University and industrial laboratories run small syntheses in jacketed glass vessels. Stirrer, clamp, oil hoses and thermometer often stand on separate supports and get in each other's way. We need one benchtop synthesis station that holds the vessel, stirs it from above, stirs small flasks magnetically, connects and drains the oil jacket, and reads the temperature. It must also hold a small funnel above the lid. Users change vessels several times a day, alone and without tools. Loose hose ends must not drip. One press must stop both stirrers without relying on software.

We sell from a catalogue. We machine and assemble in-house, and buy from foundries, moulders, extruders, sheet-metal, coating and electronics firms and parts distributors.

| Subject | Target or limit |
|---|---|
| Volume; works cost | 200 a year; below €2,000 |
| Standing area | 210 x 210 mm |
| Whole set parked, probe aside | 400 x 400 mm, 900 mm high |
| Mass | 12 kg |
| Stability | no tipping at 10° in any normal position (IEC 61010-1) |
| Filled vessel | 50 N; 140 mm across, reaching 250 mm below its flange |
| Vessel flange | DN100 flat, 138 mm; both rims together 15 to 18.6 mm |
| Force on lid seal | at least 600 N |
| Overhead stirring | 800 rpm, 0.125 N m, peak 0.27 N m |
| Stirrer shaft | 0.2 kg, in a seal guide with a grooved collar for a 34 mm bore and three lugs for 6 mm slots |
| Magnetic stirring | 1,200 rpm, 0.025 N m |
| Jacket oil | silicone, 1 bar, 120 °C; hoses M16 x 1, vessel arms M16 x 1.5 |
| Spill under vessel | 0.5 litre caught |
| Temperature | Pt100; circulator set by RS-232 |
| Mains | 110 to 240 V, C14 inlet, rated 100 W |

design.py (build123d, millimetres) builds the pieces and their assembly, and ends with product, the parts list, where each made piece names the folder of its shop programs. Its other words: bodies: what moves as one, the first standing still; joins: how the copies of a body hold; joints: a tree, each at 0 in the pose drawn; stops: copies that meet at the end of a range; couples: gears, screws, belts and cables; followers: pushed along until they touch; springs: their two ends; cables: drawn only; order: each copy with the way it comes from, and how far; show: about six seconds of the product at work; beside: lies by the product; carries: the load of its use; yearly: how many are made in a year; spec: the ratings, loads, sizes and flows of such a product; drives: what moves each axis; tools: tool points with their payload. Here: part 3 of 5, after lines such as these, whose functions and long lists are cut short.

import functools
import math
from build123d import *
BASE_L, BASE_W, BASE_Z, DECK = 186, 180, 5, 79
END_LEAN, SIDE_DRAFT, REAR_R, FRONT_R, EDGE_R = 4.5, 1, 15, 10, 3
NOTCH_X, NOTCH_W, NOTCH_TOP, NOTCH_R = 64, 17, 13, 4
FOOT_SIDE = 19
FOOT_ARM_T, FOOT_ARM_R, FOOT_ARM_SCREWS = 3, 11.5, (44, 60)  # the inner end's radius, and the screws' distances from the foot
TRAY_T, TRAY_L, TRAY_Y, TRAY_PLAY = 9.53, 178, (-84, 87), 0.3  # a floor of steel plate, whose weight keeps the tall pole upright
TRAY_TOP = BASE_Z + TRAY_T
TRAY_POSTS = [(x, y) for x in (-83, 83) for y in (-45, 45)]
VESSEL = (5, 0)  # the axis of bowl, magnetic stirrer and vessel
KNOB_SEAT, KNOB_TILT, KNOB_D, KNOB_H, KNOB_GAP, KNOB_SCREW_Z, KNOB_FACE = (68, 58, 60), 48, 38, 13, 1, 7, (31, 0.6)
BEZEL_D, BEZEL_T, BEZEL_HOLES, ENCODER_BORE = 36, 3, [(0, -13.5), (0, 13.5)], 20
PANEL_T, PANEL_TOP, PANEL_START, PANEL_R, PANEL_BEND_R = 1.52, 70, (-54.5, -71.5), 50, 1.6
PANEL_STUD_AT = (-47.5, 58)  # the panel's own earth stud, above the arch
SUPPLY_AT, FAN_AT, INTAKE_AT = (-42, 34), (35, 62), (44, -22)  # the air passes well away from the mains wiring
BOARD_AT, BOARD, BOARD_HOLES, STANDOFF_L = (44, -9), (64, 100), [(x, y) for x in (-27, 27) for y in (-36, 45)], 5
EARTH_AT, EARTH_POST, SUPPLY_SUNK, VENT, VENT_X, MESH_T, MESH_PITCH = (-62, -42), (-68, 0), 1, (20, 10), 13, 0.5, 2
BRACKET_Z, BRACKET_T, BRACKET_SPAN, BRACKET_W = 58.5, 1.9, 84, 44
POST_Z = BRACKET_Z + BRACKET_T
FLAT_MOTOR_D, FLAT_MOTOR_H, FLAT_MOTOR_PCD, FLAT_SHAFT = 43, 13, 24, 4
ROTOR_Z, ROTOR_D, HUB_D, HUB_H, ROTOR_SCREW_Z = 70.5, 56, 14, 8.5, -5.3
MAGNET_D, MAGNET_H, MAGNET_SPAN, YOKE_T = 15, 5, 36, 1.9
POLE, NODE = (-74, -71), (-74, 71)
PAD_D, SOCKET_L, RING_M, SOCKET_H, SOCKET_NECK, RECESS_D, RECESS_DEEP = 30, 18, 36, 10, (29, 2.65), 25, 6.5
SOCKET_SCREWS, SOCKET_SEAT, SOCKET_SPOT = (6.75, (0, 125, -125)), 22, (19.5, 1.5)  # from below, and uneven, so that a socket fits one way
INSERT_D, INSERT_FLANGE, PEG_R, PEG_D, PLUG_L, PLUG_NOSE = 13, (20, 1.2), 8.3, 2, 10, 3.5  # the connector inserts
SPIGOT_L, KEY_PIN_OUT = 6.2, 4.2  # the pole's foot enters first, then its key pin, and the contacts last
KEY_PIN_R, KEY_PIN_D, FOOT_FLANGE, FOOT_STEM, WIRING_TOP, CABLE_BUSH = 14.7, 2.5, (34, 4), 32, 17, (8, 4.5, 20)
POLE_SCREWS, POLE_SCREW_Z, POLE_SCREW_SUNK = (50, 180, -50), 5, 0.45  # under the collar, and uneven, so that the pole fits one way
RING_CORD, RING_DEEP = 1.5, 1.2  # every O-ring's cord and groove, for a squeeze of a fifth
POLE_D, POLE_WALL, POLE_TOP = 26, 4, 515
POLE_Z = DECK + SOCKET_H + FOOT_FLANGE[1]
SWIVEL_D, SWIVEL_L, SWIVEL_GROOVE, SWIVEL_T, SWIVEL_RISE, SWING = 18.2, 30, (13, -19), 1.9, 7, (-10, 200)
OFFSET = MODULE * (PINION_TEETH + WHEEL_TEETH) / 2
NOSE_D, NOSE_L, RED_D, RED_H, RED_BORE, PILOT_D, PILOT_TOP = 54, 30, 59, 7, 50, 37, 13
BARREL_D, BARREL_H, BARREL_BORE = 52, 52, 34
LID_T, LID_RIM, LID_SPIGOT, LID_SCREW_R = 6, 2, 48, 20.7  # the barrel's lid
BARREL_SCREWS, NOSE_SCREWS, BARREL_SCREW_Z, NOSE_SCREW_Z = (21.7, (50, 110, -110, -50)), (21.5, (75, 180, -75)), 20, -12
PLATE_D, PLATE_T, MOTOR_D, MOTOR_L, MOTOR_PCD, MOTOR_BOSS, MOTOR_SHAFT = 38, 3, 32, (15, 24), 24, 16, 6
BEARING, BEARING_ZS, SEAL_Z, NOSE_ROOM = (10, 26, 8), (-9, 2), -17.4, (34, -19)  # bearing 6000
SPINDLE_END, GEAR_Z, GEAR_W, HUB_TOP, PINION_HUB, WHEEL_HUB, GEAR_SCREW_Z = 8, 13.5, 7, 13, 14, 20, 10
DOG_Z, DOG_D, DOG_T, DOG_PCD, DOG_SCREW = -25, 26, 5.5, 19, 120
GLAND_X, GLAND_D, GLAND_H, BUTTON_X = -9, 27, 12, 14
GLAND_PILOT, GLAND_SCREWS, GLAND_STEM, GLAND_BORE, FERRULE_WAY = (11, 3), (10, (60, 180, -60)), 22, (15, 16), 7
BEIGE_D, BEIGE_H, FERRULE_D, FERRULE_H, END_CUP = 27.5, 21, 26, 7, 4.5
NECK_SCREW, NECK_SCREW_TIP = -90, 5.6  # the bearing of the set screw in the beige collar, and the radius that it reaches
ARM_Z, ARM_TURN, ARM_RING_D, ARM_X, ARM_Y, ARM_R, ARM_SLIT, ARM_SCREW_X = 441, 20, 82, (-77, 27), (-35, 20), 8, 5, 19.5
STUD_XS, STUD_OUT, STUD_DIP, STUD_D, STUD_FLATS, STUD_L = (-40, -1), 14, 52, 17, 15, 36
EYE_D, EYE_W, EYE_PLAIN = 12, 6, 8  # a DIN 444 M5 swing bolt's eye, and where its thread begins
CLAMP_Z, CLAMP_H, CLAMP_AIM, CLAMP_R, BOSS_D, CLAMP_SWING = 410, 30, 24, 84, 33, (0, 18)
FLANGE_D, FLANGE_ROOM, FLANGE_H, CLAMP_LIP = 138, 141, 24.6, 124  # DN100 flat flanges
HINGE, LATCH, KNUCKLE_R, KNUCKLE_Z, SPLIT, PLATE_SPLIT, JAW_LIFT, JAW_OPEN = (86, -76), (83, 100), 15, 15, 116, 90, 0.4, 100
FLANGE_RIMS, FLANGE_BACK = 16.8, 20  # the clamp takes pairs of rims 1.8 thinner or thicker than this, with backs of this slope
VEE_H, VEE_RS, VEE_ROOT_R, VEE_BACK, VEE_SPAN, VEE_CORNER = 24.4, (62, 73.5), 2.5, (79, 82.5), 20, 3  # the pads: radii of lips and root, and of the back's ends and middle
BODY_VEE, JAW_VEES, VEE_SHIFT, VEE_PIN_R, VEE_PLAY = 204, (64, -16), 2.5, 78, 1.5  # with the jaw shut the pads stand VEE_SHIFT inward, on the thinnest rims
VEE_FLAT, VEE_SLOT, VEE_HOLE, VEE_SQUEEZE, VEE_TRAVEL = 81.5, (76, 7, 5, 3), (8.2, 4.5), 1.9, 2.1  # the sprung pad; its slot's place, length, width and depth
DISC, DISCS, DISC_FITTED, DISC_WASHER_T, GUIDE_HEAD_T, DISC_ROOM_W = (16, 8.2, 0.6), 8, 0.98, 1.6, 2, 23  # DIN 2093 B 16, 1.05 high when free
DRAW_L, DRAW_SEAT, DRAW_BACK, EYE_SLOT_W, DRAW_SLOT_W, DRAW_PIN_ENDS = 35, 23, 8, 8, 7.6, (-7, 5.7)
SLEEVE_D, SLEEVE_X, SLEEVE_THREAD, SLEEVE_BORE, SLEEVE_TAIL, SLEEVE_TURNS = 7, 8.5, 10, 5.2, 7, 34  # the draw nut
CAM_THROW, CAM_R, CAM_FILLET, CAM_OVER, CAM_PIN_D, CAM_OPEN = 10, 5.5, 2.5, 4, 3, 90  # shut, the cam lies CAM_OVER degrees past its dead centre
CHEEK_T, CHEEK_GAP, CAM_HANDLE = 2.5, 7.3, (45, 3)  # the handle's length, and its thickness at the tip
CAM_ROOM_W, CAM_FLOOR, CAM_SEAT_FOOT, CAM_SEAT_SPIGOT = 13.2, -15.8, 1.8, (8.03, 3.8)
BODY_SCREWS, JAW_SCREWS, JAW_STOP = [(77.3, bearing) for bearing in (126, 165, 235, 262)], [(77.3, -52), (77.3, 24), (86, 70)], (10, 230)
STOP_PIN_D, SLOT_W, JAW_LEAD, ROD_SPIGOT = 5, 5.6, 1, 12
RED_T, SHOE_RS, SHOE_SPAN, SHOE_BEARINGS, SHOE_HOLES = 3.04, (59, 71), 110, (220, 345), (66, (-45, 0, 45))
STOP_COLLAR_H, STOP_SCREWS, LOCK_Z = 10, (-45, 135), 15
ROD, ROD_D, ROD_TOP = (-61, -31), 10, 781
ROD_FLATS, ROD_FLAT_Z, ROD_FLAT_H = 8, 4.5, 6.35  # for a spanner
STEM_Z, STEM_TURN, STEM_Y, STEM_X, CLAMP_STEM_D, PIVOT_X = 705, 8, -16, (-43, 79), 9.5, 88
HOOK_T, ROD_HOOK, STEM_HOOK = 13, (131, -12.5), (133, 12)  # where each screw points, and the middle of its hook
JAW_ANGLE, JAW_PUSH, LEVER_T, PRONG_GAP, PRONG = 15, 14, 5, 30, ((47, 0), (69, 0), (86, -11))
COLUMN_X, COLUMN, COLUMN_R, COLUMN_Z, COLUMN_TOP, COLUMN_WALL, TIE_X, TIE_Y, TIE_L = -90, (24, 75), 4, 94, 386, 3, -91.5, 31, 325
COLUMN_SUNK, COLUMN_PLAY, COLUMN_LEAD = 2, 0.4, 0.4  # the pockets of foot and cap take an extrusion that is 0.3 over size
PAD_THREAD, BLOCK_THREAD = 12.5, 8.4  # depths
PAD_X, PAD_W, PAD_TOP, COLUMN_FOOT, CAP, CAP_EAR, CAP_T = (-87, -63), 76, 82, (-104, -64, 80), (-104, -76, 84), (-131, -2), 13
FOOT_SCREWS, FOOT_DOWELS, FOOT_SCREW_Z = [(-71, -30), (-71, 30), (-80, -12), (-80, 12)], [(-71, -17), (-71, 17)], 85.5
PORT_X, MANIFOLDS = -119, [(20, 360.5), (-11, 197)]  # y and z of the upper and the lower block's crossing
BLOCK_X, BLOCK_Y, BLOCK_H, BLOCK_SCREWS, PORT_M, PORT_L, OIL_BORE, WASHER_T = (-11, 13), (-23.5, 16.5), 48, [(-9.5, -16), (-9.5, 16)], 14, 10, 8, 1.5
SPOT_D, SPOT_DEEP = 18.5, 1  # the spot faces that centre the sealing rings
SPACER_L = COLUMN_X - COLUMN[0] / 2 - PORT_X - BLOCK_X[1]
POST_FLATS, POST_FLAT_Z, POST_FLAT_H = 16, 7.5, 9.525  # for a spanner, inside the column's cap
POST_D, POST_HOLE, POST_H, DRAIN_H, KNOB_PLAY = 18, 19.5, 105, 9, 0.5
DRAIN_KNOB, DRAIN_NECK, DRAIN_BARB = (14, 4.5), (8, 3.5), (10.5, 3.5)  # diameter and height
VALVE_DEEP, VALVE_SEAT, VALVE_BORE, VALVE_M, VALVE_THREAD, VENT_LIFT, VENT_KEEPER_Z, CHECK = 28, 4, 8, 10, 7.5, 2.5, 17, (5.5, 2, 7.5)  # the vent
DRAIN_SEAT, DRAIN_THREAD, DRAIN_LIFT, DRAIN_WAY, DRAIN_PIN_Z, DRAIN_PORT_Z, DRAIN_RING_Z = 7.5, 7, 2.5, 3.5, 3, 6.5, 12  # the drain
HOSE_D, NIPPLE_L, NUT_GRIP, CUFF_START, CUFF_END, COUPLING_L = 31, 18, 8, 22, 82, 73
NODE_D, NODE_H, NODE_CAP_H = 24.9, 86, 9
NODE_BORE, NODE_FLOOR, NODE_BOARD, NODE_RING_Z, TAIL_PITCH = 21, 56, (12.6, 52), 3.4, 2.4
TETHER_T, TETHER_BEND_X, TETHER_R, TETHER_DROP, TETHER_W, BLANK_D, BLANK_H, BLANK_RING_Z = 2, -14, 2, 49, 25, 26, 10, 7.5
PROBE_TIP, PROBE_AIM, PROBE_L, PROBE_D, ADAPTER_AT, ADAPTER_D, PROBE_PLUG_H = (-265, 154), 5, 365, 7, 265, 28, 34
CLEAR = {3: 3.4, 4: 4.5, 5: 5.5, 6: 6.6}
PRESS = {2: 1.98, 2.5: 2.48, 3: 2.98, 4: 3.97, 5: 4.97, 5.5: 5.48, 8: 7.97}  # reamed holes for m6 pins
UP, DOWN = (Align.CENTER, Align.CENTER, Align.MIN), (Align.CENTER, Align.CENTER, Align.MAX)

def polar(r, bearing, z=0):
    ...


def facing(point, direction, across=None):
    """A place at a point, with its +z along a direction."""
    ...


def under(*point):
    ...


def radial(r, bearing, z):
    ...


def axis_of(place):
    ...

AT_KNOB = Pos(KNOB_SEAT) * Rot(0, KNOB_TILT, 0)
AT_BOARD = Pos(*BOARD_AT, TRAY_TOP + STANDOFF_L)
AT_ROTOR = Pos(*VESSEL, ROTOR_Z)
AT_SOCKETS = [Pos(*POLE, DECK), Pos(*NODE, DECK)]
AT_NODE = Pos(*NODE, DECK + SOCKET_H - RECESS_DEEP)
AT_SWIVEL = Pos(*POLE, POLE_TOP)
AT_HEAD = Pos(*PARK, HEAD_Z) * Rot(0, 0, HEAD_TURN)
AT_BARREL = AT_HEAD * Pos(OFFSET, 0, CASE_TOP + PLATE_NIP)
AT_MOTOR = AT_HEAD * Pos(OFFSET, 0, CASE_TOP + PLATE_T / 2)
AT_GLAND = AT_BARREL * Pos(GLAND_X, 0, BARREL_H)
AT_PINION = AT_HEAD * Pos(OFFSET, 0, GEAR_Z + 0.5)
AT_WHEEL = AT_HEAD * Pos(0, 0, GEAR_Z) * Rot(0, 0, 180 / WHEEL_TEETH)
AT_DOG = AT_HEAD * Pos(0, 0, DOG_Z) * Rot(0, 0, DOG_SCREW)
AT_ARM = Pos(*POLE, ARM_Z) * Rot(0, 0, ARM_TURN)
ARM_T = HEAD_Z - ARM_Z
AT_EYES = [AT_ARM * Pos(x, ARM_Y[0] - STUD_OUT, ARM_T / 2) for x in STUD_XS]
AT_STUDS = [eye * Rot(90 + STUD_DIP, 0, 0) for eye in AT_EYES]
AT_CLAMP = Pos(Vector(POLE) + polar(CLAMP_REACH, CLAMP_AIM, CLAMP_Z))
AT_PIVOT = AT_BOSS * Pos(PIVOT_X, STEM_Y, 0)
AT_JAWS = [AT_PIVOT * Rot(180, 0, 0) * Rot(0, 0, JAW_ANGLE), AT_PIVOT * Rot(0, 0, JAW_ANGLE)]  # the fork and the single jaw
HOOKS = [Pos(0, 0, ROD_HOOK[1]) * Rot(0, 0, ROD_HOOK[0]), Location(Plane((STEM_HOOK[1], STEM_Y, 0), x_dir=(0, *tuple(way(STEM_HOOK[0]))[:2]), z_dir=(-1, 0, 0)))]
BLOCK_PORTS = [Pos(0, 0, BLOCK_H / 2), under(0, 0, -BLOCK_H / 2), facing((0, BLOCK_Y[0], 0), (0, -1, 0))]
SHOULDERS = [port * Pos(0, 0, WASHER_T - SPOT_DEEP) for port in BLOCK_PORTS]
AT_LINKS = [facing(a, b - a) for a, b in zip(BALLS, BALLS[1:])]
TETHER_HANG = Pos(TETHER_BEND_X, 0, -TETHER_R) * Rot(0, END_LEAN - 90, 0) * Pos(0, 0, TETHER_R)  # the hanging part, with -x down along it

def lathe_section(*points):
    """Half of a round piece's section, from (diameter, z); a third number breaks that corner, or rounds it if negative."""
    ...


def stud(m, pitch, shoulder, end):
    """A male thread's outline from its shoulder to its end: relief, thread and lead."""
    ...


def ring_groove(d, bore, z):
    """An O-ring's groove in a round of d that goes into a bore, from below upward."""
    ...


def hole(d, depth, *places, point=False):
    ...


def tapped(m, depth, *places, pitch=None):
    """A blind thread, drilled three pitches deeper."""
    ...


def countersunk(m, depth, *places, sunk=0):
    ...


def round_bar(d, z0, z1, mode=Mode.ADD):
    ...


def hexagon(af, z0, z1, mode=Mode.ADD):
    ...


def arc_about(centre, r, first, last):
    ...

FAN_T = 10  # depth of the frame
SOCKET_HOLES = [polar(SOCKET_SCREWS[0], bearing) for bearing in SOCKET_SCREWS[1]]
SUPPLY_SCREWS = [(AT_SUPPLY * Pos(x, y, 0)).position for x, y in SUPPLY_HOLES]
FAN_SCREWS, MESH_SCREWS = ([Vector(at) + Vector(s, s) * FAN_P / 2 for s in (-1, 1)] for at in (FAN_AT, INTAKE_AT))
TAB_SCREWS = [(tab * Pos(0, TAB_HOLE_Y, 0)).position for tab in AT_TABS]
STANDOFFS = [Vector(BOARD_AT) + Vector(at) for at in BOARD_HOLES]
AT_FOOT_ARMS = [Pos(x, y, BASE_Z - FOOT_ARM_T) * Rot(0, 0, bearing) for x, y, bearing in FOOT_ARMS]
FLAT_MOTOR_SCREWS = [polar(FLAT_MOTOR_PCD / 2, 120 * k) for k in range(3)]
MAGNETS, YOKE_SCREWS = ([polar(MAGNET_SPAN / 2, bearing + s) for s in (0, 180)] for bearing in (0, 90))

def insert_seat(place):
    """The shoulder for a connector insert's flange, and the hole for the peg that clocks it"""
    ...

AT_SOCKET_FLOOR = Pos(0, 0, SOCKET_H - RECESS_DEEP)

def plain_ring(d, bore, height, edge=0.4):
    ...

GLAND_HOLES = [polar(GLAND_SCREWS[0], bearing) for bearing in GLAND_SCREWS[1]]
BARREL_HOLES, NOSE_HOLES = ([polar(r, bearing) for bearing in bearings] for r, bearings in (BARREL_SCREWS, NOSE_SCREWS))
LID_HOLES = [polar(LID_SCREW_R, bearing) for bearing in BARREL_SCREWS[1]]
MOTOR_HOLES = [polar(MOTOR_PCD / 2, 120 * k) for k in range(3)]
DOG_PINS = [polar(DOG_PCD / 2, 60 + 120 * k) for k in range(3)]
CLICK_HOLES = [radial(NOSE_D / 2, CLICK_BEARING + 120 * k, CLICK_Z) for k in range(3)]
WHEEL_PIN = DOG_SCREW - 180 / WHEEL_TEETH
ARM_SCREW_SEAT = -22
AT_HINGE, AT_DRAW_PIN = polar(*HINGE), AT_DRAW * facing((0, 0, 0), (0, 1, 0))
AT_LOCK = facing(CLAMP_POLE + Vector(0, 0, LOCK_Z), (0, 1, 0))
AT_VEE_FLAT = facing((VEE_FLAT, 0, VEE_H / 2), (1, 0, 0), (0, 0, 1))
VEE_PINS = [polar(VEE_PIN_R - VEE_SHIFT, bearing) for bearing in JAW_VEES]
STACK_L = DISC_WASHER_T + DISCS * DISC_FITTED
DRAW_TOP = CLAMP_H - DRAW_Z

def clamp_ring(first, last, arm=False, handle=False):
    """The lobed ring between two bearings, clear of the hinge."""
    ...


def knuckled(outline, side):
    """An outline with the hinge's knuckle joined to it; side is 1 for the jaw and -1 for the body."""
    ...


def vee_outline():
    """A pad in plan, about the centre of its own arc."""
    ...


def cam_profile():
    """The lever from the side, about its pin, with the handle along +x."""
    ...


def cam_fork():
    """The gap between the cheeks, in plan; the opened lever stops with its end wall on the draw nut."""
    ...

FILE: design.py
def make_draw_lever():
    """A forked cam with a stroke of 9 that draws the jaw shut, with about 25 N on its handle for 200 N in the bolt. Shut, it lies past its dead centre on the nut's tail,
    flush with the ring's top, and its handle stands clear of the ring
    """
    with BuildPart() as lever:
        extrude(Plane.XZ * cam_profile(), CHEEK_GAP / 2 + CHEEK_T, both=True)
        extrude(cam_fork(), DRAW_TOP, both=True, mode=Mode.SUBTRACT)
        with Locations((0, 0, SLEEVE_D / 2)):
            Box(4 * SLEEVE_TAIL, CHEEK_GAP, 2 * CAM_R, align=DOWN, mode=Mode.SUBTRACT)
        hole(PRESS[CAM_PIN_D], 2 * CAM_ROOM_W, radial(CAM_ROOM_W, 90, 0))
    return lever.part


def cam_seat_blank():
    (spigot, length), d = CAM_SEAT_SPIGOT, CAM_ROOM_W - 0.1
    with BuildPart() as blank:
        revolve(lathe_section((0, CAM_FLOOR - length), (spigot, CAM_FLOOR - length, 0.4), (spigot, CAM_FLOOR), (d, CAM_FLOOR, 0.3), (d, DRAW_TOP - 0.5, 0.3),
                              (0, DRAW_TOP - 0.5)), Axis.Z)
    return blank.part


def cam_seat_slot():
    with BuildSketch(Plane.YZ) as slot:
        with Locations((0, DRAW_TOP - SLEEVE_D / 2)):
            SlotOverall(2 * DRAW_TOP, DRAW_SLOT_W, rotation=90)
    return slot.sketch


def make_cam_seat():
    """The bronze face that the cam's cheeks slide on; the draw nut lies in its slot"""
    with BuildPart() as seat:
        add(cam_seat_blank())
        with Locations((0, 0, CAM_FLOOR + CAM_SEAT_FOOT)):
            Box(CAM_ROOM_W, CAM_ROOM_W, CLAMP_H, align=(Align.MIN, Align.CENTER, Align.MIN), mode=Mode.SUBTRACT)
        extrude(cam_seat_slot(), CAM_ROOM_W, both=True, mode=Mode.SUBTRACT)
    return seat.part


def shoe_holes(bearing):
    return [polar(SHOE_HOLES[0], bearing + step) for step in SHOE_HOLES[1]]


def red_plate_holes(screws, shoe):
    hole(CLAMP_LIP, RED_T, (0, 0, RED_T))
    countersunk(4, RED_T, *[under(*polar(*at)) for at in screws])
    hole(3, RED_T, *[under(*p) for p in shoe_holes(shoe)])


def make_body_plate():
    """The vessel's seat. It reaches under the jaw's two ends, and carries them."""
    with BuildPart() as plate:
        extrude(knuckled(clamp_ring(PLATE_SPLIT + 0.4, 360 + HINGE[1] - 0.3), -1), RED_T, dir=(0, 0, 1))
        red_plate_holes(BODY_SCREWS, SHOE_BEARINGS[0])
        hole(8.2, RED_T, under(*AT_HINGE))
    return plate.part


def make_jaw_plate():
    with BuildPart() as plate:
        extrude(clamp_ring(HINGE[1] + 1.5, PLATE_SPLIT - 0.4, handle=True), RED_T, dir=(0, 0, 1))
        red_plate_holes(JAW_SCREWS, SHOE_BEARINGS[1])
        hole(4.2, RED_T, *[under(*p) for p in VEE_PINS])
    return plate.part


def make_seat_shoe():
    """Stiffens the seat's rim from below."""
    with BuildPart() as shoe:
        with BuildSketch():
            SlotArc(arc_about(Vector(), sum(SHOE_RS) / 2, 4 - SHOE_SPAN / 2, SHOE_SPAN / 2 - 4), SHOE_RS[1] - SHOE_RS[0])
            with Locations(*shoe_holes(0)):
                Circle(CLEAR[3] / 2, mode=Mode.SUBTRACT)
        extrude(amount=RED_T)
    return shoe.part


def vee_gap(r):
    """Half the width of a pad's groove, which at the flange's edge is as wide as the rims."""
    return FLANGE_RIMS / 2 + (FLANGE_D / 2 - r) * math.tan(math.radians(FLANGE_BACK))


def vee_pad():
    mouth, root, z = VEE_RS[0] - 1, VEE_RS[1], VEE_H / 2
    with BuildPart() as pad:
        extrude(vee_outline(), VEE_H, dir=(0, 0, 1))
        revolve(lathe_section((2 * mouth, z - vee_gap(mouth)), (2 * root, z - vee_gap(root), -VEE_ROOT_R), (2 * root, z + vee_gap(root), -VEE_ROOT_R),
                              (2 * mouth, z + vee_gap(mouth))), Axis.Z, mode=Mode.SUBTRACT)
    return pad.part


def make_jaw_pad():
    """Rocks on its pin, and so lies on the flanges all along"""
    with BuildPart() as pad:
        add(vee_pad())
        hole(4.1, VEE_H, (VEE_PIN_R, 0, VEE_H))
    return pad.part


def vee_slot():
    r, length, width, deep = VEE_SLOT
    with BuildSketch(Plane.XY.offset(VEE_H - deep)) as slot:
        with Locations((r, 0)):
            SlotOverall(length, width)
    return slot.sketch


def make_sprung_pad():
    """Gives way on its disc springs, 380 N at VEE_SQUEEZE; a pin in its slot keeps it"""
    with BuildPart() as pad:
        add(vee_pad())
        split(bisect_by=Plane.YZ.offset(VEE_FLAT), keep=Keep.BOTTOM)
        extrude(vee_slot(), VEE_H, dir=(0, 0, 1), mode=Mode.SUBTRACT)
        hole(*VEE_HOLE, AT_VEE_FLAT)
    return pad.part


def make_spring_guide():
    """The sprung pad meets its tip before the discs lie flat"""
    d, tip = VEE_HOLE[0] - 0.2, VEE_TRAVEL - VEE_HOLE[1]
    with BuildPart() as guide:
        revolve(lathe_section((0, tip), (d, tip, 0.4), (d, STACK_L), (DISC[0], STACK_L), (DISC[0], STACK_L + GUIDE_HEAD_T, 0.3), (0, STACK_L + GUIDE_HEAD_T)), Axis.Z)
    return guide.part


def make_stop_collar():
    with BuildPart() as collar:
        add(plain_ring(BOSS_D, POLE_D + 0.1, STOP_COLLAR_H, 0.8))
        hole(4.3, 5, *[radial(BOSS_D / 2, bearing, STOP_COLLAR_H / 2) for bearing in STOP_SCREWS])
    return collar.part


def make_accessory_rod():
    top, shoulder = ROD_TOP - CLAMP_Z - CLAMP_H, -ROD_SPIGOT - 0.5
    with BuildPart() as rod:
        revolve(lathe_section((0, shoulder - 8.5), *stud(6, 1, shoulder, shoulder - 8.5)[::-1], (ROD_D - 0.04, shoulder, 0.3), (ROD_D - 0.04, 0), (ROD_D, 0.2),
                              (ROD_D, top, -3), (0, top)), Axis.Z)
        with Locations((0, 0, ROD_FLAT_Z)), GridLocations(ROD_FLATS + 4, 0, 2, 1):
            Box(4, ROD_D, ROD_FLAT_H, mode=Mode.SUBTRACT)
    return rod.part


# Oil drain unit

TIES = [(TIE_X, -TIE_Y), (TIE_X, TIE_Y)]
BLOCK_FIXINGS = [(y + dy, z + dz) for y, z in MANIFOLDS for dy, dz in BLOCK_SCREWS]


def column_section():
    with BuildSketch() as section:
        RectangleRounded(*COLUMN, COLUMN_R)
        with BuildSketch(mode=Mode.SUBTRACT) as room:
            RectangleRounded(COLUMN[0] - 2 * COLUMN_WALL, 2 * TIE_Y - 10.6, 1.5)
        with GridLocations(0, 2 * TIE_Y, 1, 2):
            RectangleRounded(COLUMN[0] - 2 * COLUMN_WALL, 6.6, 1.5, mode=Mode.SUBTRACT)
    return section.sketch


def column_pocket():
    with BuildSketch() as pocket:
        with Locations((COLUMN_X, 0)):
            RectangleRounded(COLUMN[0] + 2 * COLUMN_PLAY, COLUMN[1] + 2 * COLUMN_PLAY, COLUMN_R)
    return pocket.sketch


def column_seat(z, inward):
    """The pocket in a face at z, with its lead-in"""
    extrude(Pos(0, 0, z) * column_pocket(), COLUMN_SUNK, dir=(0, 0, inward), mode=Mode.SUBTRACT)
    extrude(Pos(0, 0, z + inward * COLUMN_LEAD) * column_pocket(), COLUMN_LEAD, dir=(0, 0, -inward), taper=-45, mode=Mode.SUBTRACT)


def make_column():
    with BuildPart() as column:
        extrude(Pos(0, 0, -COLUMN_SUNK) * column_section(), COLUMN_TOP - COLUMN_Z + 2 * COLUMN_SUNK)
        hole(CLEAR[4], COLUMN_WALL, *[facing((-COLUMN[0] / 2, y, z - COLUMN_Z), (-1, 0, 0)) for y, z in BLOCK_FIXINGS])
        hole(7.5, COLUMN_WALL, *[facing((COLUMN[0] / 2, y, z - COLUMN_Z), (1, 0, 0)) for y, z in BLOCK_FIXINGS])  # the screws go in through the front
    return column.part


def make_column_foot():
    x0, x1, width = COLUMN_FOOT
    t = COLUMN_Z - PAD_TOP
    with BuildPart() as foot:
        with BuildSketch():
            with Locations(((x0 + x1) / 2, 0)):
                RectangleRounded(x1 - x0, width, 3)
        extrude(amount=t)
        chamfer(foot.edges().group_by(Axis.Z)[-1], 0.4)
        column_seat(t, -1)
        hole(CLEAR[6], t, *[(*at, t) for at in FOOT_SCREWS])
        hole(11, COLUMN_Z - FOOT_SCREW_Z, *[(*at, t) for at in FOOT_SCREWS])
        hole(4.1, t, *[(*at, t) for at in FOOT_DOWELS])
        hole(6, t, *[(*at, t) for at in TIES])
    return foot.part


def make_column_cap():
    x0, x1, width = CAP
    with BuildPart() as cap:
        with BuildSketch() as outline:
            Polygon((x1, -width / 2), (x1, width / 2), (CAP_EAR[0], width / 2), CAP_EAR, (x0, CAP_EAR[1]), (x0, -width / 2), align=None)
            fillet(outline.vertices(), 7)
        extrude(amount=CAP_T)
        chamfer(cap.edges().group_by(Axis.Z)[-1], 0.4)
        column_seat(0, 1)
        hole(CLEAR[6], CAP_T, *[(*at, CAP_T) for at in TIES])
        hole(POST_HOLE, CAP_T, (PORT_X, MANIFOLDS[0][0], CAP_T))
    return cap.part


def make_manifold():
    """The way from the hose to the circulator's port below is always open; a branch leads up through the drain's seat to the valve's port."""
    with BuildPart() as block:
        with BuildSketch(Plane.YZ.offset(BLOCK_X[0])):
            with Locations((sum(BLOCK_Y) / 2, 0)):
                RectangleRounded(BLOCK_Y[1] - BLOCK_Y[0], BLOCK_H, 3)
        extrude(amount=BLOCK_X[1] - BLOCK_X[0])
        chamfer(block.edges().group_by(Axis.X)[0], 0.4)
        hole(SPOT_D, SPOT_DEEP, *BLOCK_PORTS)
        hole(PORT_M, SPOT_DEEP + PORT_L, *BLOCK_PORTS)
        hole(PORT_M - 1.5, SPOT_DEEP + PORT_L + 2.5, *BLOCK_PORTS, point=True)
        hole(PORT_M - 1.5, BLOCK_H / 2 - DRAIN_SEAT, BLOCK_PORTS[0])
        hole(VALVE_SEAT, BLOCK_H / 2, BLOCK_PORTS[0])
        hole(OIL_BORE, BLOCK_H / 2, BLOCK_PORTS[1], point=True)
        hole(OIL_BORE, -BLOCK_Y[0], BLOCK_PORTS[2], point=True)
        tapped(4, BLOCK_THREAD, *[facing((BLOCK_X[1], y, z), (1, 0, 0)) for y, z in BLOCK_SCREWS])
    return block.part


def make_thermal_spacer():  # phenolic laminate, which doesn't creep under its screw
    return plain_ring(12, CLEAR[4], SPACER_L, 0.3)


PORT_END = 1 - WASHER_T - PORT_L  # a fitting's end, from its shoulder


def make_vent_post():
    """The keeper's hole opens into the wider bore, so the O-ring passes it untouched."""
    seat, thread_end = POST_H - VALVE_DEEP, POST_H - VALVE_THREAD
    lead_in = seat + VENT_KEEPER_Z - 2
    with BuildPart() as post:
        revolve(lathe_section((OIL_BORE, PORT_END), *stud(PORT_M, 1.5, 0, PORT_END)[::-1], (POST_D, 0), (POST_D, POST_H, 0.5), (VALVE_M, POST_H), (VALVE_M, thread_end),
                              (VALVE_M - 1, thread_end), (VALVE_M - 1, lead_in), (VALVE_BORE, lead_in - 1), (VALVE_BORE, seat), (VALVE_SEAT, seat),
                              (VALVE_SEAT, seat - 4.8), (OIL_BORE, seat - 6)), Axis.Z)
        with Locations((0, 0, POST_FLAT_Z)), GridLocations(POST_FLATS + 4, 0, 2, 1):
            Box(4, POST_D, POST_FLAT_H, mode=Mode.SUBTRACT)
        hole(3, POST_D / 2 - 3, radial(POST_D / 2, 0, seat + VENT_KEEPER_Z))  # the vent screw's keeper
    return post.part


VALVE_RING_Z, VALVE_PORT_Z, VALVE_THREAD_Z, VALVE_HEAD_Z = 7.7, 3, VALVE_DEEP - VALVE_THREAD + 0.7, VALVE_DEEP + KNOB_PLAY
VENT_TOP, VENT_WAY = VALVE_HEAD_Z + 10, 3.2


def make_vent_screw():
    """A hollow screw whose cone shuts the seat at z = 0. Opened, it lets air in through the non-return valve in its head, and no oil out;
    its waist meets the keeper while the O-ring is still deep in the bore.
    """
    piston, waist, z = VALVE_BORE - 0.1, VALVE_BORE - 2 * RING_DEEP, VALVE_HEAD_Z
    low, high = VENT_KEEPER_Z - 1.5 - VENT_LIFT, VENT_KEEPER_Z + 2
    with BuildPart() as screw:
        revolve(lathe_section((0, -1), (VALVE_SEAT - 2, -1), (VALVE_SEAT + 2, 1), (VALVE_SEAT + 2, 5), (piston, 5, 0.3), *ring_groove(piston, VALVE_BORE, VALVE_RING_Z),
                              (piston, low), (waist, low), (waist, high), (piston, high), (piston, VALVE_THREAD_Z), *stud(VALVE_M, 1, z, VALVE_THREAD_Z)[::-1],
                              (POST_D, z, 0.4), (POST_D, z + 3), (POST_D - 2, z + 3), (POST_D - 2, z + 4.5), (POST_D, z + 4.5), (POST_D, VENT_TOP, -2), (0, VENT_TOP)), Axis.Z)
        hole(PRESS[CHECK[0]], CHECK[2] + 1, (0, 0, VENT_TOP), point=True)
        hole(VENT_WAY, VENT_TOP - VALVE_PORT_Z + 1, (0, 0, VENT_TOP), point=True)
        hole(2, 8, radial(4, 0, VALVE_PORT_Z))
    return screw.part


def make_drain_body():
    """The drain screw's cross pin stops on its lower end, while the O-ring is still in the bore."""
    thread_end = DRAIN_H - DRAIN_THREAD
    lead_in = thread_end - 2.5
    with BuildPart() as body:
        revolve(lathe_section((VALVE_BORE, PORT_END, 0.3), *stud(PORT_M, 1.5, 0, PORT_END)[::-1], (17, 0), (20, 0.9), (20, DRAIN_H - 0.9), (17, DRAIN_H), (VALVE_M, DRAIN_H),
                              (VALVE_M, thread_end), (VALVE_M - 1, thread_end), (VALVE_M - 1, lead_in), (VALVE_BORE, lead_in - 1)), Axis.Z)
        hexagon(17, PORT_END, DRAIN_H, Mode.INTERSECT)
    return body.part


DRAIN_KNOB_Z = SHOULDERS[0].position.Z + DRAIN_H + KNOB_PLAY - DRAIN_SEAT
DRAIN_THREAD_Z, DRAIN_NECK_Z = DRAIN_KNOB_Z - KNOB_PLAY - DRAIN_THREAD + 0.7, DRAIN_KNOB_Z + DRAIN_KNOB[1]
DRAIN_TOP = DRAIN_NECK_Z + DRAIN_NECK[1] + DRAIN_BARB[1]

def make_drain_screw():
    """A hollow screw whose cone shuts the branch at z = 0. Opened by its knurled collar, it lets the jacket's oil out through its barb, which takes a tube of bore 8 to a can."""
    piston, stem, shoulder, barb_z = VALVE_BORE - 0.1, VALVE_SEAT + 2, DRAIN_RING_Z - 2.8, DRAIN_TOP - DRAIN_BARB[1]
    knob, neck, barb = DRAIN_KNOB[0], DRAIN_NECK[0], DRAIN_BARB[0]
    with BuildPart() as screw:
        revolve(lathe_section((0, -1), (VALVE_SEAT - 2, -1), (stem, 1), (stem, shoulder), (piston, shoulder, 0.3), *ring_groove(piston, VALVE_BORE, DRAIN_RING_Z),
                              (piston, DRAIN_THREAD_Z), *stud(VALVE_M, 1, DRAIN_KNOB_Z, DRAIN_THREAD_Z)[::-1], (knob, DRAIN_KNOB_Z, 0.3), (knob, DRAIN_NECK_Z, 0.4),
                              (neck, DRAIN_NECK_Z), (neck, barb_z), (barb, barb_z), (barb, barb_z + 1.5), (neck - 0.5, DRAIN_TOP), (0, DRAIN_TOP)), Axis.Z)
        hole(DRAIN_WAY, DRAIN_TOP - DRAIN_PORT_Z + 1, (0, 0, DRAIN_TOP), point=True)
        hole(3, stem, radial(stem / 2, 90, DRAIN_PORT_Z))
        hole(PRESS[2], stem, radial(stem / 2, 0, DRAIN_PIN_Z))
    return screw.part


# Temperature node

def make_node_tube():
    """An O-ring holds its foot in the socket and keeps spills out. The board, soldered to its plug beforehand, slides up the narrow bore, which guides its edges."""
    with BuildPart() as tube:
        revolve(lathe_section((INSERT_D, 0), (NODE_D, 0, 0.5), *ring_groove(NODE_D, RECESS_D, NODE_RING_Z), (NODE_D, NODE_H, 0.3), (NODE_BORE + 1, NODE_H),
                              (NODE_BORE + 1, NODE_H - 8), (NODE_BORE, NODE_H - 8), (NODE_BORE, NODE_FLOOR), (INSERT_D, NODE_FLOOR)), Axis.Z)
        insert_seat(under(0, 0, 0))
    return tube.part


def make_node_cap():
    with BuildPart() as cap:
        revolve(lathe_section((15, -7), *stud(NODE_BORE + 1, 1, 0, -7)[::-1], (NODE_D + 0.1, 0, 0.3), (NODE_D + 0.1, NODE_CAP_H, -2.5), (9, NODE_CAP_H, 0.3), (9, 2),
                              (15, 2)), Axis.Z)
    return cap.part


def make_node_board():
    with BuildPart() as board:
        Box(*NODE_BOARD, 1.6, align=UP)
    return board.part


def tether_ends():
    """The tether's two flat parts: the ring on the socket's neck, and the strap with the cap's eye, which runs along -x from the bend."""
    half, bore = SOCKET_NECK[0] / 2 + 4, SOCKET_NECK[0] / 2 + 0.2
    with BuildSketch() as ring:
        Circle(half)
        with Locations((-11, 0)):
            Rectangle(half, 2 * half, align=(Align.MAX, Align.CENTER), mode=Mode.SUBTRACT)
        with GridLocations(0, bore + half, 1, 2):
            Rectangle(-TETHER_BEND_X, half - bore, align=(Align.MAX, Align.CENTER))
        Circle(bore, mode=Mode.SUBTRACT)
    with BuildSketch() as strap:
        Polygon((0, -half), (0, half), (-9, TETHER_W / 2), (-30, TETHER_W / 2), (-TETHER_DROP + 9, 17), (-TETHER_DROP + 9, -17), (-30, -TETHER_W / 2),
                (-9, -TETHER_W / 2), align=None)
        with Locations((-TETHER_DROP, 0)):
            Circle(19.3)
            Circle(BLANK_D / 2 - 3, mode=Mode.SUBTRACT)
        Polygon((0, bore), (0, -bore), (-5, -8), (-5, 8), align=None, mode=Mode.SUBTRACT)
        with Locations((-18, 0)):
            RectangleRounded(20, TETHER_W - 6, 3, mode=Mode.SUBTRACT)
    return ring.sketch, strap.sketch, (bore, half)


def make_tether():
    ring, strap, (bore, half) = tether_ends()
    with BuildPart() as tether:
        extrude(ring, TETHER_T, dir=(0, 0, 1))
        with BuildSketch(Plane.YZ.offset(TETHER_BEND_X)):
            with GridLocations(bore + half, 0, 2, 1):
                Rectangle(half - bore, TETHER_T, align=(Align.CENTER, Align.MIN))
        revolve(axis=Axis((TETHER_BEND_X, 0, -TETHER_R), (0, -1, 0)), revolution_arc=90 - END_LEAN)
        extrude(TETHER_HANG * strap, TETHER_T, dir=axis_of(TETHER_HANG))
    return tether.part


def make_blanking_cap():
    """Hangs by its head in the tether's eye."""
    spigot, flange = RECESS_D - 0.1, BLANK_H - RECESS_DEEP + 0.5
    with BuildPart() as cap:
        revolve(lathe_section((0, -1.2), (spigot, -1.2, 0.3), (spigot, 0), (BLANK_D - 6, 0), (BLANK_D - 6, TETHER_T), (BLANK_D + 1, TETHER_T), (BLANK_D + 1, flange),
                              (spigot, flange), *ring_groove(spigot, RECESS_D, BLANK_RING_Z), (spigot, BLANK_H, 0.6), (0, BLANK_H)), Axis.Z)
    return cap.part


# Standard parts

def screw_body(m, length, head, socket, top):
    """A shank to -length under a head's outline, with a hexagon socket in its top."""
    with BuildPart() as screw:
        revolve(lathe_section((0, -length), (m, -length, min(0.12 * m, 0.6)), *head, (0, top)), Axis.Z)
        hexagon(socket, top - 0.4 * m, top, Mode.SUBTRACT)
    return screw.part


def make_cap_screw(m, length):
    d, key = {3: (5.5, 2.5), 4: (7, 3), 5: (8.5, 4), 6: (10, 5)}[m]
    return screw_body(m, length, [(m, 0), (d, 0), (d, m, 0.1 * m)], key, m)


def make_button_screw(m, length):
    return screw_body(m, length, [(m, 0), (1.9 * m, 0), (1.9 * m, 0.08 * m), (1.5 * m, 0.35 * m), (0.85 * m, 0.55 * m)], {3: 2, 4: 2.5}[m], 0.55 * m)


def make_countersunk_screw(m, length):
    return screw_body(m, length, [(m, -0.62 * m), (2.24 * m, 0)], {3: 2, 4: 2.5}[m], 0)


def make_set_screw(m, length):
    return screw_body(m, length, [(m, 0)], m / 2, 0)


def make_dowel(d, length):
    with BuildPart() as dowel:
        revolve(lathe_section((0, 0), (d, 0, 0.3), (d, length, 0.3), (0, length)), Axis.Z)
    return dowel.part


def make_tube(d, bore, height):
    with BuildPart() as tube:
        round_bar(d, 0, height)
        round_bar(bore, 0, height, Mode.SUBTRACT)
    return tube.part


def make_nut(m, flats, height):
    with BuildPart() as nut:
        hexagon(flats, 0, height)
        round_bar(m, 0, height, Mode.SUBTRACT)
    return nut.part


def make_o_ring(bore):
    with BuildPart() as ring:
        Torus((bore + RING_CORD) / 2, RING_CORD / 2)
    return ring.part


def make_block(size):
    with BuildPart() as block:
        with BuildSketch():
            RectangleRounded(*size[:2], 2.5)
        extrude(amount=size[2])
    return block.part


def make_tie_rod():
    with BuildPart() as rod:
        revolve(lathe_section((0, -TIE_L), (6, -TIE_L, 0.6), (6, 0, 0.6), (0, 0)), Axis.Z)
    return rod.part


def make_round_nut():
    with BuildPart() as nut:
        revolve(lathe_section((6, 0), (10, 0, 0.3), (10, 18, 1), (0, 18), (0, 13), (6, 13)), Axis.Z)
        hexagon(5, 14.5, 18, Mode.SUBTRACT)
    return nut.part


def make_swing_bolt(length):
    """DIN 444, with the eye's axis along x and the shank toward -z."""
    with BuildPart() as bolt:
        Cylinder(EYE_D / 2, EYE_W, rotation=(0, 90, 0))
        revolve(lathe_section((0, -length), (5, -length, 0.5), (5, 0), (0, 0)), Axis.Z)
        Cylinder(2.55, EYE_W, rotation=(0, 90, 0), mode=Mode.SUBTRACT)
    return bolt.part


def make_disc_stack():
    """The discs face each other by turns, with an outer edge at each end."""
    outer, inner, t = DISC
    with BuildPart() as stack:
        for k in range(DISCS):
            low, high, land = (outer, inner, 0.6) if k % 2 == 0 else (inner, outer, -0.6)
            z0, z1 = k * DISC_FITTED, (k + 1) * DISC_FITTED
            revolve(lathe_section((low - land, z0), (low, z0), (low, z0 + t), (high + land, z1), (high, z1), (high, z1 - t)), Axis.Z)
    return stack.part


LUG_T, NUT_H, TOOTHED_T, SPRING_WASHER_T, WELD_FLANGE = 0.8, 3.2, 0.5, 0.9, (5.5, 1)  # a ring terminal's tongue, and the M4 nut, washers and weld stud


def make_toothed_washer():
    """DIN 6798 A, pressed flat."""
    with BuildPart() as washer:
        with BuildSketch():
            Circle(4)
            Circle(2.15, mode=Mode.SUBTRACT)
            with PolarLocations(4, 11):
                Rectangle(2, 0.4, mode=Mode.SUBTRACT)
        extrude(amount=TOOTHED_T)
    return washer.part


def make_spring_washer():
    """DIN 127 B, pressed flat."""
    with BuildPart() as washer:
        with BuildSketch():
            Circle(3.8)
            Circle(2.1, mode=Mode.SUBTRACT)
            Rectangle(4, 0.3, align=(Align.MIN, Align.CENTER), mode=Mode.SUBTRACT)
        extrude(amount=SPRING_WASHER_T)
    return washer.part


def make_weld_stud(length):
    """ISO 13918 PT, M4."""
    d, t = WELD_FLANGE
    with BuildPart() as pin:
        revolve(lathe_section((0, 0), (d, 0), (d, t, 0.25), (3.5, t), (3.5, 2), (4, 2), (4, length, 0.4), (0, length)), Axis.Z)
    return pin.part


def make_clinch_stud(length):
    with BuildPart() as pin:
        revolve(lathe_section((0, 0), (4, 0), (4, length, 0.5), (0, length)), Axis.Z)
    return pin.part


def make_ring_terminal():
    with BuildPart() as terminal:
        with BuildSketch():
            Circle(4)
            Rectangle(9, 3.6, align=(Align.MIN, Align.CENTER))
            Circle(2.15, mode=Mode.SUBTRACT)
        extrude(amount=LUG_T)
        with Locations((12, 0, 2)):
            Cylinder(2, 9, rotation=(0, 90, 0))
    return terminal.part


# Motors, connectors and the probe

def motor_shaft(d, start, end, flat):
    with BuildPart() as shaft:
        revolve(lathe_section((0, start), (d, start), (d, end, 0.3), (0, end)), Axis.Z)
        with Locations((d / 2 - 0.5, 0, end)):
            Box(d, d, flat, align=(Align.MIN, Align.CENTER, Align.MAX), mode=Mode.SUBTRACT)
    return shaft.part


def make_flat_motor():
    with BuildPart() as motor:
        revolve(lathe_section((0, -FLAT_MOTOR_H), (FLAT_MOTOR_D, -FLAT_MOTOR_H, -1.5), (FLAT_MOTOR_D, 0, 0.5), (12, 0), (12, 2), (FLAT_SHAFT + 0.06, 2),
                              (FLAT_SHAFT + 0.06, -10), (0, -10)), Axis.Z)
        hole(3, 4, *FLAT_MOTOR_SCREWS)
    return motor.part


def make_flat_motor_shaft():
    return motor_shaft(FLAT_SHAFT, -9.9, ROTOR_Z + MAGNET_H - BRACKET_Z, 13)


def make_gear_motor():
    gearing, length = MOTOR_L[0], sum(MOTOR_L)
    with BuildPart() as motor:
        revolve(lathe_section((0, -length), (MOTOR_D - 2, -length, 1), (MOTOR_D - 2, -gearing), (MOTOR_D, -gearing), (MOTOR_D, 0, 0.3), (MOTOR_BOSS, 0),
                              (MOTOR_BOSS, 2.5), (MOTOR_SHAFT + 0.06, 2.5), (MOTOR_SHAFT + 0.06, -12), (0, -12)), Axis.Z)
        hole(3, 6, *MOTOR_HOLES)
    return motor.part


def make_gear_motor_shaft():
    return motor_shaft(MOTOR_SHAFT, -11.9, 17, 12)


def make_head_switch():
    with BuildPart() as switch:
        revolve(lathe_section((0, -LID_T), (6, -LID_T), (6, 0), (18, 0), (18, 11, 1), (13.1, 11), (13.1, 5), (0, 5)), Axis.Z)
    return switch.part


def make_head_button():
    with BuildPart() as button:
        revolve(lathe_section((0, 6), (13, 6), (13, 14, -2), (0, 14)), Axis.Z)
    return button.part


RECEPTACLE_L, LINE_PLUG = 14, (7, 11, 17)


def make_receptacle():
    d, t = INSERT_FLANGE
    with BuildPart() as receptacle:
        revolve(lathe_section((0, -RECEPTACLE_L), (INSERT_D - 0.04, -RECEPTACLE_L, 0.3), (INSERT_D - 0.04, -t), (d, -t), (d, 0), (9, 0, 0.4), (9, -PLUG_NOSE - 0.5),
                              (0, -PLUG_NOSE - 0.5)), Axis.Z)
        with Locations((-PEG_R, 0, -t)):
            Cylinder(PEG_D / 2, PEG_D, align=DOWN)
    return receptacle.part


def make_plug():
    """Its solder tails stand in two rows, a board's thickness apart"""
    d, t = INSERT_FLANGE
    with BuildPart() as plug:
        revolve(lathe_section((0, -PLUG_NOSE), (8.9, -PLUG_NOSE, 0.4), (8.9, 0), (d, 0), (d, t), (INSERT_D - 0.04, t), (INSERT_D - 0.04, PLUG_L, 0.3), (0, PLUG_L)), Axis.Z)
        with Locations((-PEG_R, 0, t)):
            Cylinder(PEG_D / 2, PEG_D, align=UP)
        for y, count in ((-1.13, 4), (1.13, 3)):
            with Locations((0, y, PLUG_L)), GridLocations(TAIL_PITCH, 0, count, 1):
                Box(0.8, 0.6, 3.5, align=UP)
    return plug.part


def make_line_plug():
    """A plug and socket in a lead, mated"""
    with BuildPart() as pair:
        Box(*LINE_PLUG, align=UP)
        chamfer(pair.edges().filter_by(Axis.Z), 1)
    return pair.part


def make_probe_socket():
    with BuildPart() as socket:
        revolve(lathe_section((0, -14), (8.96, -14, 0.3), (8.96, 0), (11, 0), (11, 1.2, 0.3), (7, 1.2), (7, -9), (0, -9)), Axis.Z)
    return socket.part


def make_probe_plug():
    with BuildPart() as plug:
        revolve(lathe_section((0, -9), (7, -9), (7, 1.2), (9.5, 1.2, 0.3), (9.5, 13), (8.5, 13), (8.5, 22), (7, 22), (4.5, PROBE_PLUG_H), (0, PROBE_PLUG_H)), Axis.Z)
    return plug.part


def make_probe():
    """A PTFE-sheathed Pt100 in its lid adapter, whose cone is a 19/26 ground joint."""
    z = ADAPTER_AT
    with BuildPart() as probe:
        revolve(lathe_section((0, 0), (PROBE_D, 0, -3), (PROBE_D, z - 28), (16.2, z - 28), (18.8, z - 2), (18.8, z), (ADAPTER_D, z), (ADAPTER_D, z + 12, 2),
                              (PROBE_D, z + 12), (PROBE_D, PROBE_L - 30), (11, PROBE_L - 30), (11, PROBE_L, 2), (0, PROBE_L)), Axis.Z)
    return probe.part


# Oil fittings and hoses

def make_nipple():
    """M14 x 1.5 in the manifold, and M16 x 1 for a circulator's hose."""
    with BuildPart() as nipple:
        revolve(lathe_section((OIL_BORE, PORT_END), (PORT_M, PORT_END, 0.8), (PORT_M, 0), (17, 0), (20, 0.9), (20, 6.1), (17, 7), (14, 7), (14, 8.5), (16, 8.5),
                              (16, NIPPLE_L, 0.6), (OIL_BORE, NIPPLE_L)), Axis.Z)
        hexagon(17, PORT_END, NIPPLE_L, Mode.INTERSECT)
    return nipple.part


def make_union_nut():
    with BuildPart() as nut:
        revolve(lathe_section((16, 0), (19, 0), (22, 0.9), (22, 12.1), (19, 13), (13, 13), (13, CUFF_START), (OIL_BORE, CUFF_START), (OIL_BORE, NUT_GRIP),
                              (16, NUT_GRIP)), Axis.Z)
        hexagon(19, 0, CUFF_START, Mode.INTERSECT)
    return nut.part


def make_hose_cuff():
    z = CUFF_START
    with BuildPart() as cuff:
        revolve(lathe_section((OIL_BORE, z), (17, z, -1), (17, z + 7, -2), (HOSE_D - 1, z + 11, -4), (HOSE_D - 1, z + 23), (HOSE_D - 3, z + 25, -2),
                              (HOSE_D + 1, z + 30, -4), (HOSE_D + 1, CUFF_END), (OIL_BORE, CUFF_END)), Axis.Z)
    return cuff.part


def make_hose(ends, points):
    first, last = (end * Pos(0, 0, CUFF_END) for end in ends)
    with BuildPart() as hose:
        with BuildLine():
            Spline(first.position, *points, last.position, tangents=(axis_of(first), -axis_of(last)))
        with BuildSketch(Plane(first)):
            Circle(HOSE_D / 2)
            Circle(OIL_BORE / 2, mode=Mode.SUBTRACT)
        sweep()
    return hose.part


def ribbed_collar(d, z0, z1, bore):
    with BuildPart() as collar:
        revolve(lathe_section(*bore, (d - 2, z1, -2.5), (d - 2, z0, -2.5)), Axis.Z)
        with Locations((0, 0, (z0 + z1) / 2)), PolarLocations(d / 2 - 1, 16):
            Box(2, 2.6, z1 - z0 - 5.2)
    return collar.part


def make_coupling_nut():
    """Screws onto the vessel's side arm, or onto a parking stud."""
    return ribbed_collar(36, STUD_L - 14, STUD_L + 4, [(16, STUD_L - 14), (16, STUD_L), (24, STUD_L), (24, STUD_L + 4)])


def make_coupling_ring():
    return ribbed_collar(33, STUD_L + 7, STUD_L + 23, [(24, STUD_L + 7), (24, STUD_L + 23)])


def make_coupling_body():
    with BuildPart() as body:
        revolve(lathe_section((OIL_BORE, STUD_L), (24, STUD_L), (24, STUD_L + 26, 1), (16, STUD_L + 26), (16, COUPLING_L, 0.6), (OIL_BORE, COUPLING_L)), Axis.Z)
    return body.part


# Boss head and three-prong clamp

def make_boss_head():
    """Two C-shaped hooks with V seats, at right angles; each has its screw opposite the seat."""
    with BuildPart() as boss:
        for hook in HOOKS:
            with BuildSketch(hook * Pos(0, 0, -HOOK_T / 2)) as outline:
                Polygon((-15, -7), (22, -7), (22, 8), (12, 17), (-7, 17), (-15, 8), align=None)
                fillet(outline.vertices(), 5)
            extrude(amount=HOOK_T)
            with Locations(hook * Pos(19, 0, 0)):
                Cylinder(6, 14, rotation=(0, 90, 0))
        for hook, d in zip(HOOKS, (ROD_D, CLAMP_STEM_D)):
            apex = -d / math.sqrt(2)
            with BuildSketch(hook * Pos(0, 0, -40)):
                Polygon((apex, 0), (apex + 8, -8), (12, -8), (12, 6), (9, 9), (apex + 9, 9), align=None)
            extrude(amount=80, mode=Mode.SUBTRACT)
            hole(6, 20, hook * radial(30, 0, 0))
    return boss.part


def make_thumb_screw(m, length, paddle):
    """From its tip at z = 0."""
    with BuildPart() as screw:
        revolve(lathe_section((0, 0), (m, 0, 0.5), (m, length), (0, length + m)), Axis.Z)
        with Locations((0, 0, length + paddle / 2 - 1)):
            Cylinder(paddle / 2, 0.45 * m, rotation=(90, 0, 0))
    return screw.part


AT_PUSHES = [jaw * facing((JAW_PUSH, LEVER_T, 0), (0, 1, 0), (1, 0, 0)) * Rot(0, 0, turn) for jaw, turn in zip(AT_JAWS, (0, -35))]


def make_clamp_yoke():
    """The hollow stem, and the triangular yoke with the jaws' rivet and the two screws' bosses."""
    pushes = [AT_PIVOT.inverse() * push for push in AT_PUSHES]
    with BuildPart() as yoke:
        with BuildSketch() as outline:
            Polygon((-12, -6), (15, -21), (21, -15), (22, 0), (21, 15), (15, 21), (-12, 6), align=None)
            fillet(outline.vertices(), 2)
        extrude(amount=7.5, both=True)
        for push in pushes:
            with Locations(push * Pos(0, 0, 9)):
                Cylinder(4.5, 11, align=UP)
        with BuildSketch():
            Polygon((-6, -5.5), (2, -8), (24, -20), (24, 20), (2, 8), (-6, 5.5), align=None)
        extrude(amount=4.6, both=True, mode=Mode.SUBTRACT)
        revolve(lathe_section((0, -8.5), (5.5, -8.5, -0.9), (5.5, -7), (3, -7), (3, 7), (5.5, 7), (5.5, 8.5, -0.9), (0, 8.5)), Axis.Z)
        with Locations(facing((STEM_X[0] - PIVOT_X, 0, 0), (1, 0, 0))):
            Cylinder(CLAMP_STEM_D / 2, STEM_X[1] - STEM_X[0], align=UP)
            Cylinder(CLAMP_STEM_D / 2 - 1, STEM_X[1] - STEM_X[0] - 12, align=UP, mode=Mode.SUBTRACT)
        hole(4, 20, *[push * Pos(0, 0, 20) for push in pushes])
    return yoke.part


def clamp_lever(fork):
    with BuildPart() as lever:
        with BuildSketch():
            Circle(4.5)
            Rectangle(6, LEVER_T - 0.5, align=(Align.MIN, Align.MIN))
            Circle(1.55, mode=Mode.SUBTRACT)
        extrude(amount=4.5)
        with BuildSketch(Plane.XZ) as side:
            with Locations((5, 0)):
                Rectangle((PRONG[0][0] - 10 if fork else PRONG[0][0]) - 5, 9, align=(Align.MIN, Align.CENTER))
            if fork:
                with Locations((PRONG[0][0], 0)):
                    RectangleRounded(24, PRONG_GAP + 5, 11)
                    RectangleRounded(14, PRONG_GAP - 5, 6, mode=Mode.SUBTRACT)
                    Rectangle(20, 2 * PRONG_GAP, align=(Align.MIN, Align.CENTER), mode=Mode.SUBTRACT)
        extrude(amount=-LEVER_T)
    return lever.part


def make_clamp_fork():
    return clamp_lever(True)


def make_clamp_finger():
    return clamp_lever(False)


def make_prong():
    """A prong in its vinyl sleeve."""
    with BuildPart() as prong:
        with BuildLine() as path:
            FilletPolyline(*[(x, y + LEVER_T / 2) for x, y in PRONG], radius=15)
        with BuildSketch(Plane(path.wire() @ 0, z_dir=(1, 0, 0))):
            Circle(4.25)
        sweep()
        fillet(prong.faces().filter_by(GeomType.PLANE).sort_by(Axis.X)[-1].edges(), 3.5)
    return prong.part


# Where the small parts go. Each comes in along its own -z.

AT_TRAY_SCREWS = [under(*at, BASE_Z) for at in TRAY_POSTS]
AT_FOOT = under((BASE_L - FOOT_SIDE) / 2, (BASE_W - FOOT_SIDE) / 2, BASE_Z)  # the front right foot needs no arm
AT_FOOT_ARM_SCREWS = [arm * under(x, 0, 0) for arm in AT_FOOT_ARMS for x in FOOT_ARM_SCREWS]
AT_FOOT_PADS = [arm * under(0, 0, 0) for arm in AT_FOOT_ARMS]
AT_BUNGS = [Pos(x, TRAY_Y[0] - 0.5, BASE_Z) * Rot(90, 0, 0) for x in (-NOTCH_X, NOTCH_X)]
AT_STANDOFFS = [Pos(p.X, p.Y, TRAY_TOP) for p in STANDOFFS]
AT_BOARD_SCREWS = [AT_BOARD * Pos(*at, 1.6) for at in BOARD_HOLES]
AT_PANEL_SCREWS = [Pos(p.X, p.Y, TRAY_TOP + PANEL_T) for p in TAB_SCREWS]
AT_SUPPLY_SCREWS = [under(p.X, p.Y, BASE_Z + SUPPLY_SUNK) for p in SUPPLY_SCREWS]
AT_MESHES = [Pos(*at, TRAY_TOP) for at in (INTAKE_AT, FAN_AT)]
AT_MESH_SCREWS = [Pos(p.X, p.Y, TRAY_TOP + MESH_T) for p in MESH_SCREWS]
AT_FAN = Pos(*FAN_AT, TRAY_TOP + MESH_T) * Rot(0, 0, -90)
AT_FAN_SCREWS = [Pos(p.X, p.Y, TRAY_TOP + MESH_T + FAN_T) for p in FAN_SCREWS]
AT_EARTH_STUD, AT_PANEL_STUD = Pos(*EARTH_AT, TRAY_TOP), facing((PANEL_STUD_AT[0], PANEL_START[1], PANEL_STUD_AT[1]), (0, 1, 0), (0, 0, -1))
# Each earth joint is a toothed washer, its lugs, a spring washer, and a nut or a screw's head: on the tray's stud the inlet's, and above it the others'; on the shell; on the panel.
EARTH_LUGS = [(60,), (25, 120, -100), (90,), (0,)]  # bearings
AT_TOOTHED = [AT_EARTH_STUD * Pos(0, 0, WELD_FLANGE[1] + NUT_H + k * (TOOTHED_T + LUG_T + SPRING_WASHER_T + NUT_H)) for k in (0, 1)]
AT_TOOTHED += [under(*EARTH_POST, POST_Z), AT_PANEL_STUD * Pos(0, 0, PANEL_T)]
AT_EARTHS = [place * Pos(0, 0, TOOTHED_T + k * LUG_T) * Rot(0, 0, bearing) for place, lugs in zip(AT_TOOTHED, EARTH_LUGS) for k, bearing in enumerate(lugs)]
AT_SPRING_WASHERS = [place * Pos(0, 0, TOOTHED_T + len(lugs) * LUG_T) for place, lugs in zip(AT_TOOTHED, EARTH_LUGS)]
AT_EARTH_NUTS = [AT_EARTH_STUD * Pos(0, 0, WELD_FLANGE[1]), *[AT_SPRING_WASHERS[k] * Pos(0, 0, SPRING_WASHER_T) for k in (0, 1, 3)]]
AT_EARTH_SCREW = AT_SPRING_WASHERS[2] * Pos(0, 0, SPRING_WASHER_T)
AT_BEZEL_SCREWS = [AT_KNOB * Pos(at) for at in BEZEL_HOLES]
AT_KNOB_SCREW = AT_KNOB * radial(1.5 + 16, 90, KNOB_GAP + KNOB_SCREW_Z)
AT_BRACKET = Pos(*VESSEL, BRACKET_Z)
AT_BRACKET_SCREWS = [AT_BRACKET * under(0, s * BRACKET_SPAN / 2, 0) for s in (-1, 1)]
AT_FLAT_MOTOR_SCREWS = [AT_BRACKET * Pos(p.X, p.Y, BRACKET_T) for p in FLAT_MOTOR_SCREWS]
AT_YOKE_SCREWS = [AT_ROTOR * under(p.X, p.Y, -YOKE_T) for p in YOKE_SCREWS]
AT_MAGNETS = [AT_ROTOR * Pos(p) for p in MAGNETS]
AT_ROTOR_SCREW = AT_ROTOR * radial(FLAT_SHAFT / 2 - 0.5 + 5, 0, ROTOR_SCREW_Z)
AT_RECEPTACLES = [socket * AT_SOCKET_FLOOR for socket in AT_SOCKETS]
AT_SOCKET_SCREWS = [socket * under(p.X, p.Y, -SOCKET_SEAT) for socket in AT_SOCKETS for p in SOCKET_HOLES]
AT_POLE_FOOT = AT_SOCKETS[0] * Pos(0, 0, SOCKET_H)
AT_POLE_SCREWS = [Pos(*POLE, POLE_Z) * radial(POLE_D / 2 - POLE_SCREW_SUNK, bearing, POLE_SCREW_Z) for bearing in POLE_SCREWS]
AT_PLUGS = [AT_POLE_FOOT * Pos(0, 0, -SPIGOT_L), AT_NODE]
AT_CABLE_BUSHES = [AT_POLE_FOOT * Pos(0, 0, WIRING_TOP), AT_GLAND * Pos(0, 0, -GLAND_PILOT[1])]
AT_LINE_PLUGS = [AT_SWIVEL * Pos(0, 0, -SWIVEL_L - 40), AT_BARREL * Pos(-19, 0, 19)]
AT_KEEPER = AT_SWIVEL * radial(POLE_D / 2, 0, SWIVEL_GROOVE[1])
AT_WRAPS = [AT_SWIVEL * Pos(0, 0, SWIVEL_RISE), *AT_LINKS]
AT_LID = AT_BARREL * Pos(0, 0, BARREL_H)
AT_LID_SCREWS = [AT_LID * Pos(p) for p in LID_HOLES]
AT_GLAND_SCREWS = [AT_GLAND * under(p.X, p.Y, -LID_T) for p in GLAND_HOLES]
AT_NECK_SCREW = AT_GLAND * radial(NECK_SCREW_TIP + 8, NECK_SCREW, GLAND_H + BEIGE_H / 2)
AT_CLICKS = [AT_HEAD * place * under(0, 0, (NOSE_ROOM[0] - NOSE_D) / 2 + 0.1) for place in CLICK_HOLES]
AT_GEAR_MOTOR = AT_MOTOR * under(0, 0, 0)
AT_MOTOR_SCREWS = [AT_MOTOR * under(p.X, p.Y, -PLATE_T) for p in MOTOR_HOLES]
AT_BARREL_SCREWS = [AT_HEAD * under(OFFSET + p.X, p.Y, BARREL_SCREW_Z) for p in BARREL_HOLES]
AT_NOSE_SCREWS = [AT_HEAD * under(p.X, p.Y, NOSE_SCREW_Z) for p in NOSE_HOLES]
AT_BEARINGS = [AT_HEAD * Pos(0, 0, z) for z in BEARING_ZS]
AT_PINION_SCREW = AT_PINION * radial(MOTOR_SHAFT / 2 - 0.5 + 4, 0, GEAR_SCREW_Z)
AT_WHEEL_PIN = AT_WHEEL * radial(-8, WHEEL_PIN, GEAR_SCREW_Z)
AT_DOG_SCREW = AT_DOG * radial(SPINDLE_END / 2 - 1 + 8, 0, DOG_T / 2)
AT_DOG_PINS = [AT_DOG * under(p.X, p.Y, DOG_T) for p in DOG_PINS]
AT_ARM_SCREW = AT_ARM * facing((ARM_SCREW_X, ARM_SCREW_SEAT, ARM_T / 2), (0, -1, 0))
AT_SWING_BOLTS = [eye * Rot(90, 0, 0) for eye in AT_EYES]
AT_STUD_SCREWS, AT_STUD_NUTS = ([place * radial(STUD_FLATS / 2, bearing, 0) for place in AT_STUDS] for bearing in (0, 180))
AT_STUD_RINGS = [place * Pos(0, 0, STUD_L - RING_DEEP / 2) for place in AT_STUDS]
AT_STOP_SCREWS = [Pos(*POLE, CLAMP_Z) * radial(BOSS_D / 2 - 0.2, bearing, -STOP_COLLAR_H / 2) for bearing in STOP_SCREWS]
AT_LOCK_SCREW = AT_CLAMP * AT_LOCK * Pos(0, 0, POLE_D / 2 + 12)
